We fit U.2 NVMe drives in servers whose main boards have spare PCI Express slots but no drive connectors. We need a PCIe x4 to MCIO adapter card that links one slot to one drive by cable; the drive has its own power lead.

1. Volume: 20,000 a year. Factory cost: at most 9 US dollars per packed set.
2. Carry four lanes at 16 GT/s each, in 85 ohm pairs.
3. Fit x4, x8 and x16 slots to the PCI Express CEM standard: x4 card edge 1.57 mm thick, key centre 59.05 ± 0.25 mm from the bracket's outer face. The card must not enter an older PCI slot.
4. One stock item must serve both chassis types: full height (120.02 mm from tongue tip to flange underside) and low profile (79.2 mm). Both slot openings take an 18.42 mm wide bracket. Changing type may need only a cross-head screwdriver.
5. Apart from its bracket, and without the cable, the card may stand at most 14.47 mm above the component face and 2.67 mm below the solder face.
6. Mate with the cable we already buy: 38-contact MCIO plug to SFF-TA-1016, 0.6 mm pitch, plug card 1.57 mm thick, sprung latch.
7. A fan wall stands behind the slots and other cables cross above. The board and the plug body must stay within 90 mm of the bracket's outer face and 55 mm above the card's finger edge.
8. Survive a 20 N tug on the latched cable, straight out of its connector, with the card installed. The signal joints must not carry it.
9. Survive 100 cable changes.
10. Work in indoor server air at 10 to 60 °C, with no visible rust in five years.

**Design reasoning**

## What the slot fixes and what is left to choose

The standards fix the card edge, the brackets' outlines and the cable's mating face. I choose where the cable leaves, whether the card carries electronics, how the board meets two brackets, and how a tug reaches the chassis.

The x4 edge runs 22.15 mm past the key centre. With the key 57.15 mm from the board's front edge and that edge 1.9 mm behind the bracket's outer face, the board must be at least 79.3 mm long. It ends 81.2 mm from the outer face, 8.8 mm short of the fan wall limit.

The load cases are:

- **Cable tug:** 20 N, square to the board if the connector stands upright.
- **Screw tightening:** 0.5 Nm on an M3 screw gives 0.5 / (0.2 × 0.003) = 0.83 kN of clamp.

## Getting the cable out

| Choice | Option | Result |
|---|---|---|
| Cable exit | Over the rear edge | 8.8 mm left for the plug, and its cable would run into the fan wall; loses |
| | Over the top edge | 12 mm left for the plug above a 43 mm board, and its cable would run up into those crossing above; loses |
| | Upright, square to the board | Most room to both limits; chosen |
| Signal | Redriver chip on the card | Adds chip, supply and assembly cost; loses on the 9 dollar aim |
| | Plain tracks | Chosen, as the run is short |
| Two chassis types | Two stock items | Ruled out by the brief |
| | One board, two brackets in the set | Chosen |
| Board to bracket | Separate angle pieces | More parts and joints; loses |
| | Tabs folded from the bracket | Chosen |

The upright receptacle is 9.1 mm high, against 14.47 mm allowed. The price is that the plug and cable stand out towards the next slot.

I put the receptacle's centre 66.2 mm from the board's front edge and 25 mm above the finger edge. That is directly over the tongue, which runs from 45 to 79.3 mm. The tracks stay short, and the slot supports the board below the pull instead of leaving a 60 mm lever on the bracket.

## Four lanes without a chip

The board is to have four copper layers: 85 ohm pairs outside and two ground planes inside. The copper isn't in the model yet; track widths and layer spacing are still to be worked out. Two layers would leave pairs on both faces without a close ground plane. The drive has its own power lead, so the slot's supply fingers feed nothing.

The return loss where the pairs enter the receptacle must be measured.

## A board edge that fits only the right slot

The tongue is 34.3 mm long, with a key notch 1.9 mm wide and 8.4 mm deep. Bevels of 20° on both faces spread the slot's contacts.

A blank tab, 7.5 mm wide and ending 4.5 mm above the finger edge, is meant to block older PCI slots. A screw ear reaches down to the same level. Its lower screw sits 8 mm above the finger edge, so the screw's 7 mm collar just fits on the ear.

The upper screw is 30 mm higher. A 43 mm board leaves 1.5 mm above its collar.

## One screw pattern, two brackets

Both brackets are 0.86 mm steel with the same two tabs, so either takes the board and its two screws. Each tab's face is level with the board's solder face, and the screws clamp without bending anything.

The sheet alone gives 0.86 / 0.5 = 1.7 thread turns. A collar drawn 0.7 mm deep raises this to 3.1. Its thread should strip near π × 3 × 1.56 × 0.75 × 180 MPa = 2 kN, against 0.83 kN of clamp. Tapped tabs also avoid nuts, which would need a second tool.

The screw is M3 x 4. A 3 mm screw would put only 1.43 mm into the thread, including its chamfered tip. Its 7 mm collar presses on the laminate at 833 / 29.9 = 28 MPa; a plain 5.3 mm head would give about 62 MPa.

The order caps the screw's length at 4.0 mm. An ordinary M3 x 4 may measure 4.24 mm, and in the thinnest board, 1.44 mm, it would stand 2.80 mm below the solder face, 0.13 mm too far. The capped screw stands at most 4.0 - 1.44 = 2.56 mm below it. This closer limit may raise the screws' price.

## Where a tug on the cable goes

The latch hooks into the receptacle's steel shell. Four shell legs pass through the board and are soldered, so the pull bypasses the 38 signal joints.

- **Legs:** each has about 1.7 × 1.57 = 2.7 mm² of soldered surface. If the two on the latch side take everything, the shear is 20 / 5.3 = 3.8 MPa, well under solder's short-term strength of roughly 25 MPa.
- **Board:** if the slot acts only as a hinge, the twist is 20 × 25 = 500 Nmm. At the 30.25 mm high section above the cut-out, shear is 3 × 500 / (30.25 × 1.57²) = 20 MPa, against roughly 40 MPa for woven glass-epoxy. The cut-out's R0.5 corners raise it locally, so the tug test must include a look for cracks there.
- **Tabs:** the same twist puts 500 / 30 = 17 N on each screw. Bending at the fold behind the tab, on the tab's width alone, is 17 × 6.3 / (7.4 × 0.86² / 6) = 117 MPa, below about 140 MPa yield for soft steel.

The board will still move visibly. A hand behind it is sensible when plugging in, but the card can't rely on that: the tabs would yield at about 20 × 140 / 117 = 24 N. I need the plug's insertion force from the cable's supplier; if it is higher, the tabs must be wider.

## Materials and processes at 20,000 a year

| Piece | Material | Process | What it asks of the shape |
|---|---|---|---|
| Board | FR4, green mask, gold fingers | Etched, laminated, drilled, plated, routed, bevelled | Inside corners of R0.5 or more; copper clear of edges |
| Two brackets | DC01 steel, nickel plated | Progressive die, tumbled, plated after forming | One thickness; reliefs at lip ends; collars clear of bends |
| Receptacle | LCP housing, phosphor bronze contacts with gold, stainless shell | Bought complete | 0.9 mm leg holes, 1.2 mm peg holes |
| Screws, 2 | Nickel-plated steel | Bought | Standard M3 thread; at most 4.0 mm long |

At this volume a die spreads its cost over enough brackets to beat laser cutting and separate bending. Stainless sheet would resist rust without plating, but costs more and is harder to tap. Nickel covers the cut edges and keeps the bracket conductive where it touches the chassis.

The receptacle's 1.1 mm pegs have 0.05 mm of radial play in their holes, which places the tails on their 0.6 mm pitch lands. Its housing must survive reflow, hence LCP.

## Building it

1. Print paste on the 38 signal lands, place the receptacle and reflow.
2. Solder the four legs from below. A 0.12 mm thick paste print, 1.8 mm across, leaves about 0.15 mm³ of metal, while each hole needs about 0.76 mm³.
3. Separate the boards and test for opens and shorts.
4. Lay the board on the full-height bracket's tabs and drive both screws from the component side.
5. Check link width and speed with a drive, then pack with the low-profile bracket.

## Check against the brief

| Need | Verdict |
|---|---|
| 1. Volume and cost | Processes suit 20,000 a year; not costed. Plain tracks, steel and shared screws serve the aim |
| 2. 16 GT/s, 85 ohm | Open: copper to be laid out, then tested |
| 3. Slot fit | Nominal 59.05 mm. The 3.3 mm holes allow ± 0.15 mm, leaving 0.10 mm for other errors; board and bracket tolerances to be added up before release, and the distance to be inspected. Blocking of older slots to be tried |
| 4. Both chassis, one tool | Met in nominal size: 120.0 and 79.2 mm to the flange undersides; 18.42 mm wide, but 18.01 mm along the lip under the board, which leaves a 0.4 mm gap there; two cross-recess screws |
| 5. Heights | Met. Component side 9.1 mm; on the solder side the screws stand 2.43 mm nominally, and 2.56 mm at most in the thinnest board |
| 6. Cable | Contact count, pitch and plug thickness match; fit to be tested |
| 7. Room | Board met, 81.2 and 43 mm. The plug has 21.9 mm from the receptacle's middle to the rear limit; to be checked with the cable |
| 8. 20 N tug | Calculated stresses are acceptable away from the cut-out's corners; these corners, slot grip and whole card to be tested |
| 9. 100 cable changes | To be confirmed; I ask the supplier for a 200-cycle rating. The tabs' strength against plugging in is open |
| 10. Air and rust | To be tested |

Three other weak spots remain. The receptacle's peg and tail positions must be checked against the chosen supplier's land pattern before boards are ordered. The plug may block the next slot; the buyer must say whether that slot has to stay usable, and if so the receptacle must lie flat, set far enough in from the board's edge to leave room for the plug and the cable's bend. M3 threads replace the standard's #4-40, so a bracket from elsewhere may not take these screws.

design.py (build123d, millimetres) builds the pieces and their assembly, and ends with product, the parts list, where each made piece names the folder of its shop programs. Its other words: joins: how the copies of a body hold; order: each copy with the way it comes from, and how far; stands: false if it is held, hung or bolted down; mounted: what a wall, door or bench holds; beside: lies by the product; part_of: the larger machine; yearly: how many are made in a year; spec: the ratings, loads, sizes and flows of such a product; tools: tool points with their payload.

FILE: design.py
from collections import namedtuple
from math import atan2, degrees, radians, tan

from build123d import *


# Board. x runs from the bracket end, y up from the finger edge, z from the solder side.
BOARD_T = 1.57  # PCI Express CEM, x4 card edge: thickness, key, tongue and bevel
KEY_X, KEY_W, KEY_DEPTH = 57.15, 1.9, 8.4
TONGUE_X, BOARD_L = KEY_X - 12.15, KEY_X + 22.15
BEVEL_ANGLE, BEVEL_DEPTH, TONGUE_CHAMFER = 20, 1.3, 0.5
BOARD_H, EAR_Y, LOWER_EDGE = 43, 4.5, 12.75
EAR_L, BLOCK_X, BLOCK_L = 14.5, 33.35, 7.5  # screw ear; the tab that blocks older PCI slots
ROUTER_R = 0.5
SCREW_X, SCREW_YS = 5.7, (8, 38)
SCREW_HOLE = 3.3

# Receptacle, SFF-TA-1016 (MCIO), 38 contacts, upright. Its origin is on the board under the slot's middle.
# Pitch and card thickness are the standard's. Pegs and tails are to be checked against the supplier's land pattern
MCIO_AT = (66.2, 25)
CONTACTS, CONTACT_PITCH, CONTACT_W, CONTACT_T = 19, 0.6, 0.25, 0.15
CONTACT_XS = [(n - (CONTACTS - 1) / 2) * CONTACT_PITCH for n in range(CONTACTS)]
SLOT_L, SLOT_W, SLOT_LEAD = 12, 1.75, 0.3  # takes the plug's 1.57 paddle card
SLOT_FLOOR, STANDOFF = 2.5, 0.3
TAIL_TIP, CREST, BEAM_TIP = 3, (0.55, 6), (1.05, 6.9)
TAIL_HEEL, TAIL_ROOM, STEM_Y, SEAT_W, CHANNEL_W = 2.2, 1.1, 1.4, 0.65, 0.35
ROOM_SLOPE = 20  # the ends of the room for the plug's latch
HOUSING_L, HOUSING_W, HOUSING_H = 14.5, 4, 7.55
SHELL_T, SHELL_R, SHELL_BOTTOM = 0.25, 0.6, 1.2
LATCH_Y, LATCH_H, POCKET_FLOOR = 4.1, 9.1, 4.65  # the taller wall's inner face and top; the floor of the latch pocket
WINDOW_PITCH, WINDOW_W, WINDOW_H, WINDOW_Z = 5, 2, 1.3, 7.1
RIB_L, RIB_W, RIB_H = 10.8, 1.3, 0.15
SKIRT_TOP, SKIRT_KNEE, SKIRT_L, SKIRT_BOTTOM, CORNER_CUT = 3.7, 2.9, 13.2, 0.6, 4.2  # the near wall flares out to its legs
TUCK_TOP, TUCK_KNEE, TUCK_L = 2.8, 1.7, 11.2  # the latch wall tucks in to its legs
LANCE_Y, LANCE_Z, LANCE_W, LANCE_H, LANCE_IN = 0.6, 1.8, 1.6, 2.3, 0.3
PORT_W, PORT_H = 1.5, 1.5  # the opening at each end of the latch pocket
NEAR_LEG, FAR_LEG = (7.35, -3.1), (6.8, 2.6)
LEG_W, LEG_L, LEG_HOLE = 0.6, 2.4, 0.9  # the legs come through the board, and are soldered from below after reflow
LEGS = [(side * x, y) for x, y in (NEAR_LEG, FAR_LEG) for side in (-1, 1)]
PEG_D, PEG_L, PEG_LEAD, PEG_HOLE = 1.1, 1.5, 0.2, 1.2  # two pegs in unplated holes locate the tails on their lands
PEG_X, PEG_Y, PLINTH_W = 6.9, -0.8, 3.2
PEGS = [(side * PEG_X, PEG_Y) for side in (-1, 1)]

# Screw, M3 pan head with collar.
THREAD_D, THREAD_PITCH, SCREW_L = 3, 0.5, 4
FLANGE_D, FLANGE_T, HEAD_D, HEAD_H = 7, 0.6, 5.3, 2.4
RECESS_L, RECESS_W, RECESS_DEPTH, RECESS_SLOPE = 3.2, 0.8, 1.7, 55

# Brackets, PCI Express CEM. x runs up from the finger edge, y from the board's solder side (the back), z in from the outer face.
SHEET, CORNER_R = 0.86, 0.45
BEND_R, GRAIN_R = 0.45, 0.7  # inside radii: the lips bend across the strip's grain, flange and tongue along it
FACE_TO_BOARD = 59.05 - KEY_X
BRACKET_W, BACK_EDGE = 18.42, -1.27
FRONT_EDGE = BACK_EDGE + BRACKET_W
FOOT_X, FOOT_INSET, FOOT_R, FOOT_ANGLE = -7.89, 4.11, 1.91, 5  # the tongue that enters the chassis slit
CHASSIS_SLOT, FLANGE_R = 4.42, 1
LIP_DEPTH, LIP_R = 3, 0.6
RELIEF_W, RELIEF_PAST = 1.2, 0.5  # reliefs reach past the bends
TAB_W, TAB_R, COLLAR_H = 7.4, 1.27, 0.7  # form-tapped M3 for the standard's #4-40, 3.1 turns, tightened to 0.5 Nm
TAB_HOLE_Z = FACE_TO_BOARD + SCREW_X
TAB_DEPTH = TAB_HOLE_Z + TAB_W / 2
FULL_TOP, FULL_L, FULL_DEPTH, FULL_SLOT_Z = 104.86, 120.02, 11.43, 5.08  # full height: the flange's underside and sizes
FULL_FLANGE = (FRONT_EDGE - 21.59, FRONT_EDGE - 2.54)  # its back and front edge
FULL_NECK = (FULL_TOP + SHEET - 2.92, FULL_TOP + SHEET - 3.94)  # where these edges begin
NOTCH_Y, NOTCH_W, NOTCH_Z = FRONT_EDGE - 13.97, 3.05, 7.62  # locating notch
FULL_BACK_LIP, FULL_FRONT_LIP = (SCREW_YS[0] - TAB_W / 2, 90), (5.8, 99.2)
LOW_TOP, LOW_L, LOW_FLANGE = 63.58, 79.2, (1.5, 20.1)  # low profile
LOW_DEPTH, LOW_SLOT_Z = 11.84, 6.35
LOW_BACK_LIP, LOW_FRONT_LIP = (0, 61.5), (1.5, 58)
BACK_FOLD, FRONT_FOLD = BEND_R, FRONT_EDGE - SHEET - BEND_R  # where the lips' bends begin
SPARE_AT = (25, -122)


class Flap(namedtuple("Flap", "way at angle bend_r corners")):
    """A bent edge: the way out of the web, where its bend begins, its angle and inside radius, and corners (along, past the bend, radius)."""

    def point(self, along, out):
        x, y = self.way
        return (self.at + x * out, along) if x else (along, self.at + y * out)

    @property
    def root(self):
        return [self.point(self.corners[end][0], 0) for end in (0, -1)]


def foot(tip):
    """The tongue and its shoulders, from the front edge round to the back edge."""
    front, back, knee = FRONT_EDGE - FOOT_INSET, BACK_EDGE + FOOT_INSET, FOOT_X - CORNER_R
    reach = knee - tip - radians(FOOT_ANGLE) * (GRAIN_R + SHEET / 2)
    tongue = Flap((-1, 0), knee, -FOOT_ANGLE, GRAIN_R, [(front, 0, 0), (front, reach, FOOT_R), (back, reach, FOOT_R), (back, 0, 0)])
    return [(FOOT_X + FOOT_INSET, FRONT_EDGE, CORNER_R), (FOOT_X, front, CORNER_R), tongue,
            (FOOT_X, back, CORNER_R), (FOOT_X + FOOT_INSET, BACK_EDGE, CORNER_R)]


def relief(x, way, front):
    """The notch beside a lip's end at x, from the lip outward."""
    edge, floor = (FRONT_EDGE, FRONT_FOLD - RELIEF_PAST) if front else (BACK_EDGE, BACK_FOLD + RELIEF_PAST)
    return [(x, floor, CORNER_R), (x + way * RELIEF_W, floor, CORNER_R), (x + way * RELIEF_W, edge, CORNER_R)]


def front_lip(start, end):
    out = LIP_DEPTH - SHEET - BEND_R
    return Flap((0, 1), FRONT_FOLD, 90, BEND_R, [(end, 0, 0), (end, out, LIP_R), (start, out, LIP_R), (start, 0, 0)])


def back_lip(start, end):
    """The lip under the board, with a tab for each screw."""
    out, tab = LIP_DEPTH - SHEET - BEND_R, TAB_DEPTH - SHEET - BEND_R
    corners = [(start, 0, 0), (start, out, LIP_R)]
    for x in SCREW_YS:
        left, right = x - TAB_W / 2, x + TAB_W / 2
        corners = corners[:1] if left == start else corners + [(left, out, LIP_R)]
        corners += [(left, tab, TAB_R), (right, tab, TAB_R), (right, out, LIP_R)]
    return Flap((0, -1), BACK_FOLD, 90, BEND_R, corners + [(end, out, LIP_R), (end, 0, 0)])


def chassis_slot(mouth, centre, z):
    """The flange's screw slot, from its side next to the web."""
    r, out = CHASSIS_SLOT / 2, z - GRAIN_R
    floor = centre + (r if centre > mouth else -r)
    return [(mouth, out - r, FLANGE_R), (floor, out - r, r - 0.01), (floor, out + r, r - 0.01), (mouth, out + r, CORNER_R)]


def full_outline():
    (back, front), out, notch = FULL_FLANGE, FULL_DEPTH - GRAIN_R, NOTCH_Z - GRAIN_R
    flange = Flap((1, 0), FULL_TOP - GRAIN_R, -90, GRAIN_R, [
        (back, 0, 0), *chassis_slot(back, BACK_EDGE, FULL_SLOT_Z), (back, out, 2 * FLANGE_R),
        (NOTCH_Y, out, CORNER_R), (NOTCH_Y, notch, CORNER_R), (NOTCH_Y + NOTCH_W, notch, CORNER_R), (NOTCH_Y + NOTCH_W, out, CORNER_R),
        (front, out, FLANGE_R), (front, 0, 0)])
    return [*foot(FULL_TOP - FULL_L),
            *relief(FULL_BACK_LIP[0], -1, False)[::-1], back_lip(*FULL_BACK_LIP), *relief(FULL_BACK_LIP[1], 1, False),
            (FULL_NECK[0] - (BACK_EDGE - back), BACK_EDGE, FLANGE_R), (FULL_NECK[0], back, FLANGE_R), flange, (FULL_NECK[1], front, FLANGE_R),
            relief(FULL_FRONT_LIP[1], 1, True)[0], front_lip(*FULL_FRONT_LIP), *relief(FULL_FRONT_LIP[0], -1, True)]


def low_outline():
    (back, front), out = LOW_FLANGE, LOW_DEPTH - GRAIN_R
    flange = Flap((1, 0), LOW_TOP - GRAIN_R, -90, GRAIN_R, [
        (back, 0, 0), (back, out, FLANGE_R), (front, out, FLANGE_R), *chassis_slot(front, FRONT_EDGE, LOW_SLOT_Z)[::-1],
        (front, RELIEF_W, CORNER_R), (FRONT_EDGE, RELIEF_W, CORNER_R), (FRONT_EDGE, 0, 0)])
    return [*foot(LOW_TOP - LOW_L),
            *relief(LOW_BACK_LIP[0], -1, False)[::-1], back_lip(*LOW_BACK_LIP), (LOW_BACK_LIP[1], back, CORNER_R), flange,
            *relief(LOW_FRONT_LIP[1], 1, True)[::-1], front_lip(*LOW_FRONT_LIP), *relief(LOW_FRONT_LIP[0], -1, True)]


def rounded(corners):
    """A face through corners (x, y, radius)."""
    with BuildSketch() as sketch:
        Polygon(*[corner[:2] for corner in corners], align=None)
        for x, y, radius in corners:
            if radius:
                fillet(sketch.vertices().sort_by_distance((x, y, 0))[0], radius)
    return sketch.face()


def bracket(outline):
    """The flat web, then a bend and a leaf for each flap of its outline."""
    web = [corner for item in outline for corner in ([(*p, 0) for p in item.root] if isinstance(item, Flap) else [item])]
    with BuildPart() as part:
        extrude(rounded(web), SHEET, dir=(0, 0, 1))
        for flap in (item for item in outline if isinstance(item, Flap)):
            sense = 1 if flap.angle > 0 else -1
            axis = Axis((*flap.root[0], SHEET / 2 + sense * (SHEET / 2 + flap.bend_r)), (sense * flap.way[1], -sense * flap.way[0], 0))
            revolve(Face.extrude(Edge.make_line(*flap.root), (0, 0, SHEET)), axis, abs(flap.angle))
            leaf = rounded([(*flap.point(along, out), radius) for along, out, radius in flap.corners])
            extrude(leaf.rotate(axis, abs(flap.angle)), SHEET, dir=Vector(0, 0, 1).rotate(axis, abs(flap.angle)))
        # Drawn and tapped collars behind the tabs
        for d, mode in ((THREAD_D + SHEET, Mode.ADD), (THREAD_D, Mode.SUBTRACT)):
            with BuildSketch(Plane.XZ):
                with Locations(*[(x, TAB_HOLE_Z) for x in SCREW_YS]):
                    Circle(d / 2)
            extrude(amount=SHEET + COLLAR_H, mode=mode)
    return part.part


def make_bracket():
    return bracket(full_outline())


def make_low_profile_bracket():
    return bracket(low_outline())


def board_outline():
    gap_x = BLOCK_X + BLOCK_L
    with BuildSketch() as sketch:
        add(rounded([(0, EAR_Y, 0), (EAR_L, EAR_Y, 0), (EAR_L, LOWER_EDGE, ROUTER_R), (BLOCK_X, LOWER_EDGE, ROUTER_R), (BLOCK_X, EAR_Y, 0),
                     (TONGUE_X, EAR_Y, 0), (TONGUE_X, 0, 0), (BOARD_L, 0, 0), (BOARD_L, BOARD_H, 0), (0, BOARD_H, 0)]))
        for x, width, depth in (((gap_x + TONGUE_X) / 2, TONGUE_X - gap_x, LOWER_EDGE), (KEY_X, KEY_W, KEY_DEPTH)):
            with Locations((x, 0)):
                SlotOverall(2 * depth, width, rotation=90, mode=Mode.SUBTRACT)
        chamfer(sketch.vertices().group_by(Axis.Y)[0], TONGUE_CHAMFER)
    return sketch.face()


def make_board():
    bevel = BEVEL_DEPTH * tan(radians(BEVEL_ANGLE))
    with BuildPart() as part:
        extrude(board_outline(), BOARD_T, dir=(0, 0, 1))
        with BuildSketch(Plane.YZ):
            Polygon((0, 0), (BEVEL_DEPTH, 0), (0, bevel), align=None)
            Polygon((0, BOARD_T), (0, BOARD_T - bevel), (BEVEL_DEPTH, BOARD_T), align=None)
        extrude(amount=BOARD_L, mode=Mode.SUBTRACT)
        with Locations(*[(SCREW_X, y) for y in SCREW_YS]):
            Hole(SCREW_HOLE / 2)
        with Locations(MCIO_AT), Locations(*LEGS):
            Hole(LEG_HOLE / 2)
        with Locations(MCIO_AT), Locations(*PEGS):
            Hole(PEG_HOLE / 2)
    return part.part


def strip(points, thickness):
    """The section of a bent strip, round its middle line."""
    with BuildSketch() as sketch:
        with BuildLine():
            FilletPolyline(*points, radius=thickness)
            offset(amount=thickness / 2, side=Side.BOTH)
        make_face()
    return sketch.face()


def make_mcio_shell():
    end, near, far = HOUSING_L / 2 + SHELL_T / 2, -HOUSING_W / 2 - SHELL_T / 2, LATCH_Y + SHELL_T / 2
    length, low = HOUSING_L + 2 * SHELL_T, (Align.CENTER, Align.MIN)
    with BuildPart() as part:
        with BuildSketch(Plane.XY.offset(SHELL_BOTTOM)):
            with Locations((0, (near + far) / 2)):
                RectangleRounded(length, far - near + SHELL_T, SHELL_R)
                RectangleRounded(HOUSING_L, far - near - SHELL_T, SHELL_R - SHELL_T, mode=Mode.SUBTRACT)
        extrude(amount=LATCH_H - SHELL_BOTTOM)
        # The step up to the latch wall, the cut lower corners, and the openings in both ends
        with BuildSketch(Plane.YZ):
            with Locations((HOUSING_W / 2, HOUSING_H)):
                Rectangle(length, LATCH_H, align=(Align.MAX, Align.MIN))
            with Locations((near, 0)):
                Rectangle(2 * SHELL_R, CORNER_CUT, align=low)
            with Locations((far, 0)):
                Rectangle(2 * (LATCH_Y - HOUSING_W / 2), CORNER_CUT, align=low)
            with Locations((LANCE_Y, LANCE_Z)):
                Rectangle(LANCE_W, LANCE_H, align=low)
            with Locations((HOUSING_W / 2 + PORT_W / 2, POCKET_FLOOR + SHELL_T)):
                Rectangle(PORT_W, PORT_H, align=low)
        extrude(amount=length, both=True, mode=Mode.SUBTRACT)
        # Each long wall runs on as a skirt, which widens to two legs
        for wall, top, knee, width, (x, y) in ((near, SKIRT_TOP, SKIRT_KNEE, SKIRT_L, NEAR_LEG), (far, TUCK_TOP, TUCK_KNEE, TUCK_L, FAR_LEG)):
            with BuildSketch(Plane.YZ):
                add(strip([(wall, CORNER_CUT + SHELL_T), (wall, top), (y, knee), (y, SKIRT_BOTTOM + SHELL_T / 2)], SHELL_T))
            extrude(amount=width / 2, both=True)
            with BuildSketch(Plane.XZ.offset(-y)):
                root, inner, outer = width / 2 - LEG_W, x - LEG_W / 2, x + LEG_W / 2
                Polygon((root, SKIRT_BOTTOM), (inner, SKIRT_BOTTOM), (inner, -LEG_L), (outer, -LEG_L), (outer, SKIRT_BOTTOM + SHELL_T),
                        (width / 2, knee - SHELL_T), (root, knee - SHELL_T), align=None)
                mirror(about=Plane.YZ)
            extrude(amount=SHELL_T / 2, both=True)
        # Latch windows, and the embossed rib under them
        with Locations((0, far, WINDOW_Z)), GridLocations(WINDOW_PITCH, 0, 2, 1):
            Box(WINDOW_W, 2 * SHELL_T, WINDOW_H, mode=Mode.SUBTRACT)
        for y, less, mode in ((LATCH_Y + SHELL_T, 0, Mode.ADD), (LATCH_Y, SHELL_T, Mode.SUBTRACT)):
            with BuildSketch(Plane((0, y, POCKET_FLOOR), x_dir=(1, 0, 0), z_dir=(0, 1, 0))):
                SlotOverall(RIB_L - less, RIB_W - less)
            extrude(amount=RIB_H, taper=45, mode=mode)
        # At each end: the lance that catches the housing, and the tab on the pocket's floor
        lance = [(end, LANCE_Z - SHELL_T), (end, LANCE_Z + SHELL_T), (end - LANCE_IN, LANCE_Z + LANCE_H - SHELL_T / 2)]
        tab = [(end, POCKET_FLOOR - SHELL_T), (end, POCKET_FLOOR + SHELL_T / 2), (end - PORT_H / 2, POCKET_FLOOR + SHELL_T / 2)]
        for points, y, width in ((lance, LANCE_Y, LANCE_W / 2), (tab, HOUSING_W / 2 + PORT_W / 2, PORT_W / 2)):
            with BuildSketch(Plane.XZ.offset(-y)):
                add(strip(points, SHELL_T))
                mirror(about=Plane.YZ)
            extrude(amount=width / 2, both=True)
    return part.part


def make_mcio_housing():
    base = (Align.CENTER, Align.CENTER, Align.MIN)
    side, toe = HOUSING_W / 2, NEAR_LEG[1] + SHELL_T
    with BuildPart() as part:
        with BuildSketch(Plane.YZ):
            Polygon((toe, STANDOFF), (side, STANDOFF), (side, TUCK_TOP), (LATCH_Y - SHELL_R, CORNER_CUT), (LATCH_Y - SHELL_R, POCKET_FLOOR - SHELL_T),
                    (side, POCKET_FLOOR - SHELL_T), (side, HOUSING_H), (-side, HOUSING_H), (-side, SKIRT_TOP - SHELL_T), (toe, SKIRT_KNEE - SHELL_T), align=None)
        extrude(amount=HOUSING_L / 2, both=True)
        fillet(part.edges().filter_by(Axis.Z).filter_by_position(Axis.Y, -side - 0.01, -side + 0.01), SHELL_R - SHELL_T)
        # It stands on a plinth at each end, clear of the legs' lands, with a locating peg
        Box(HOUSING_L, PLINTH_W, STANDOFF, align=base)
        with Locations((0, 0, -PEG_L)), Locations(*PEGS):
            Cylinder(PEG_D / 2, PEG_L + TAIL_ROOM, align=base)
        chamfer(part.edges().group_by(Axis.Z)[0], PEG_LEAD)
        # Card slot with its lead-in, and the room for the tails
        with Locations((0, 0, SLOT_FLOOR)):
            Box(SLOT_L, SLOT_W, HOUSING_H, align=base, mode=Mode.SUBTRACT)
        chamfer(part.faces().sort_by(Axis.Z)[-1].inner_wires()[0].edges(), SLOT_LEAD)
        Box(SLOT_L, 2 * LATCH_Y, TAIL_ROOM, align=base, mode=Mode.SUBTRACT)
        # A seat and a channel for each contact, without the rows' moulded carriers
        with GridLocations(CONTACT_PITCH, 2 * STEM_Y, CONTACTS, 2):
            Box(CONTACT_W, SEAT_W, SLOT_FLOOR, align=base, mode=Mode.SUBTRACT)
        with Locations(*[(x, 0, SLOT_FLOOR) for x in CONTACT_XS]):
            Box(CHANNEL_W, 2 * STEM_Y + CONTACT_T, BEAM_TIP[1] + CONTACT_T - SLOT_FLOOR, align=base, mode=Mode.SUBTRACT)
        # Room for the plug's latch; a groove and a pocket for each lance
        with BuildSketch(Plane.XY.offset(POCKET_FLOOR)):
            with Locations((0, side)):
                Trapezoid(WINDOW_PITCH + 2 * WINDOW_W, SLOT_LEAD, ROOM_SLOPE, rotation=180, align=(Align.CENTER, Align.MIN))
        extrude(amount=HOUSING_H, mode=Mode.SUBTRACT)
        for z, height in ((LANCE_Z, LANCE_H), (POCKET_FLOOR, HOUSING_H)):
            with Locations((0, LANCE_Y, z)), GridLocations(HOUSING_L, 0, 2, 1):
                Box(2 * LANCE_IN, LANCE_W - SHELL_T, height, align=base, mode=Mode.SUBTRACT)
    return part.part


def make_mcio_contact():
    with BuildPart() as part:
        with BuildSketch(Plane.YZ):
            tail = [(TAIL_TIP, CONTACT_T / 2), (TAIL_HEEL, CONTACT_T / 2), (STEM_Y, TAIL_ROOM - CONTACT_T)]
            add(strip([*tail, (STEM_Y, SLOT_FLOOR + STANDOFF), CREST, BEAM_TIP], CONTACT_T))
        extrude(amount=CONTACT_W / 2, both=True)
    return part.part


def make_screw():
    with BuildPart() as part:
        with BuildSketch(Plane.XZ):
            with BuildLine():
                shoulder = (HEAD_D / 2, HEAD_H / 2)
                Polyline((0, HEAD_H), (0, -SCREW_L), (THREAD_D / 2 - THREAD_PITCH / 2, -SCREW_L), (THREAD_D / 2, THREAD_PITCH / 2 - SCREW_L),
                         (THREAD_D / 2, 0), (FLANGE_D / 2, 0), (FLANGE_D / 2, FLANGE_T), (HEAD_D / 2, FLANGE_T), shoulder)
                TangentArc((0, HEAD_H), shoulder, tangent=(1, 0))
            make_face()
        revolve(axis=Axis.Z)
        fillet(part.edges().filter_by(GeomType.CIRCLE).filter_by_position(Axis.Z, HEAD_H / 2 - 0.01, HEAD_H / 2 + 0.01), FLANGE_T)
        for plane in (Plane.XZ, Plane.YZ):
            with BuildSketch(plane):
                with Locations((0, HEAD_H)):
                    Trapezoid(RECESS_L, RECESS_DEPTH, RECESS_SLOPE, rotation=180, align=(Align.CENTER, Align.MIN))
            extrude(amount=RECESS_W / 2, both=True, mode=Mode.SUBTRACT)
        with Locations((0, 0, HEAD_H)):
            Cone(RECESS_W / 2, RECESS_L / 3, RECESS_DEPTH, align=(Align.CENTER, Align.CENTER, Align.MAX), mode=Mode.SUBTRACT)
    return part.part

if __name__ == "__main__":
    seat = -FULL_FLANGE[0]
    card = Location((0, 0, seat), (0, 0, -90))
    mcio = card * Pos(*MCIO_AT, BOARD_T)
    contact, screw = make_mcio_contact(), make_screw()
    lean = degrees(atan2(TAB_DEPTH - LIP_DEPTH, FRONT_EDGE))
    spare = Pos(*SPARE_AT) * Rot(180 + lean, 0, 0) * Pos(0, 0, -TAB_DEPTH)
    assembly = Compound(children=[
        Location((0, FACE_TO_BOARD, seat), (90, 0, 0)) * make_bracket(),  # Bracket-1
        card * make_board(),  # Board-1
        mcio * make_mcio_shell(),  # MCIO shell-1
        mcio * make_mcio_housing(),  # MCIO housing-1
        *[mcio * Rot(0, 0, row) * Pos(x, 0, 0) * contact for row in (0, 180) for x in CONTACT_XS],  # MCIO contact
        *[card * Pos(SCREW_X, y, BOARD_T) * screw for y in SCREW_YS],  # Screw
        spare * make_low_profile_bracket(),  # Low-profile bracket-1
    ])

RECEPTACLE = "MCIO receptacle SFF-TA-1016, 38 contacts, vertical, 30 V 1.1 A"
contacts = [f"MCIO contact-{n + 1}" for n in range(2 * CONTACTS)]
tab_threads = [{"male": False, "d": THREAD_D, "pitch": THREAD_PITCH, "from": [x, 0, TAB_HOLE_Z], "to": [x, -SHEET - COLLAR_H, TAB_HOLE_Z]} for x in SCREW_YS]
product = {
    "name": "PCIe x4 to MCIO adapter card",
    "yearly": 20000,
    "pieces": {
        "Bracket": {"folder": "bracket", "material": "steel DC01", "finish": "nickel", "threads": tab_threads},
        "Low-profile bracket": {"folder": "low_profile_bracket", "material": "steel DC01", "finish": "nickel", "threads": tab_threads},
        "Board": {"folder": "board", "material": "FR4", "finish": "green"},
        "MCIO shell": {"bought": RECEPTACLE, "material": "stainless steel 304", "finish": "nickel", "grams": 0.6},
        "MCIO housing": {"bought": RECEPTACLE, "material": "LCP V0", "finish": "black plastic", "grams": 0.6},
        "MCIO contact": {"bought": RECEPTACLE, "material": "phosphor bronze", "finish": "gold"},
        "Screw": {"bought": "pan head screw with collar M3x4, at most 4.0 mm long, cross recess, nickel plated", "material": "steel", "finish": "nickel", "grams": 0.6,
                  "threads": [{"male": True, "d": THREAD_D, "pitch": THREAD_PITCH, "from": [0, 0, 0], "to": [0, 0, -SCREW_L]}]},
    },
    "joins": [[copy, "Board-1", "solder"] for copy in ["MCIO shell-1", *contacts]],
    "order": [
        {"put": ["Board-1"]},
        {"put": ["MCIO shell-1", "MCIO housing-1", *contacts], "from": [0, 0, 1], "travel": 10},
        {"put": ["Bracket-1"], "from": [0, 1, 0], "travel": 15},
        {"put": ["Screw-1", "Screw-2"], "from": [0, 0, 1], "travel": 20},
        {"put": ["Low-profile bracket-1"], "from": [0, 0, 1], "travel": 20},
    ],
    "stands": False,
    "mounted": ["Bracket-1"],  # the host's slot also grips the board's tongue
    "beside": ["Low-profile bracket-1"],
    "part_of": "server",
    "spec": {
        "mates": [["Board-1", "PCIe card"], ["Bracket-1", "PCIe bracket"], ["Low-profile bracket-1", "PCIe bracket"],
                  ["MCIO shell-1", "MCIO receptacle"]],
        "swap": {"pull": [1, 0, 0], "grip": "Bracket-1", "tools": True},  # power off; the cable and the host's screw come off first
        "grams": 40,  # estimated, with the spare bracket
    },
}
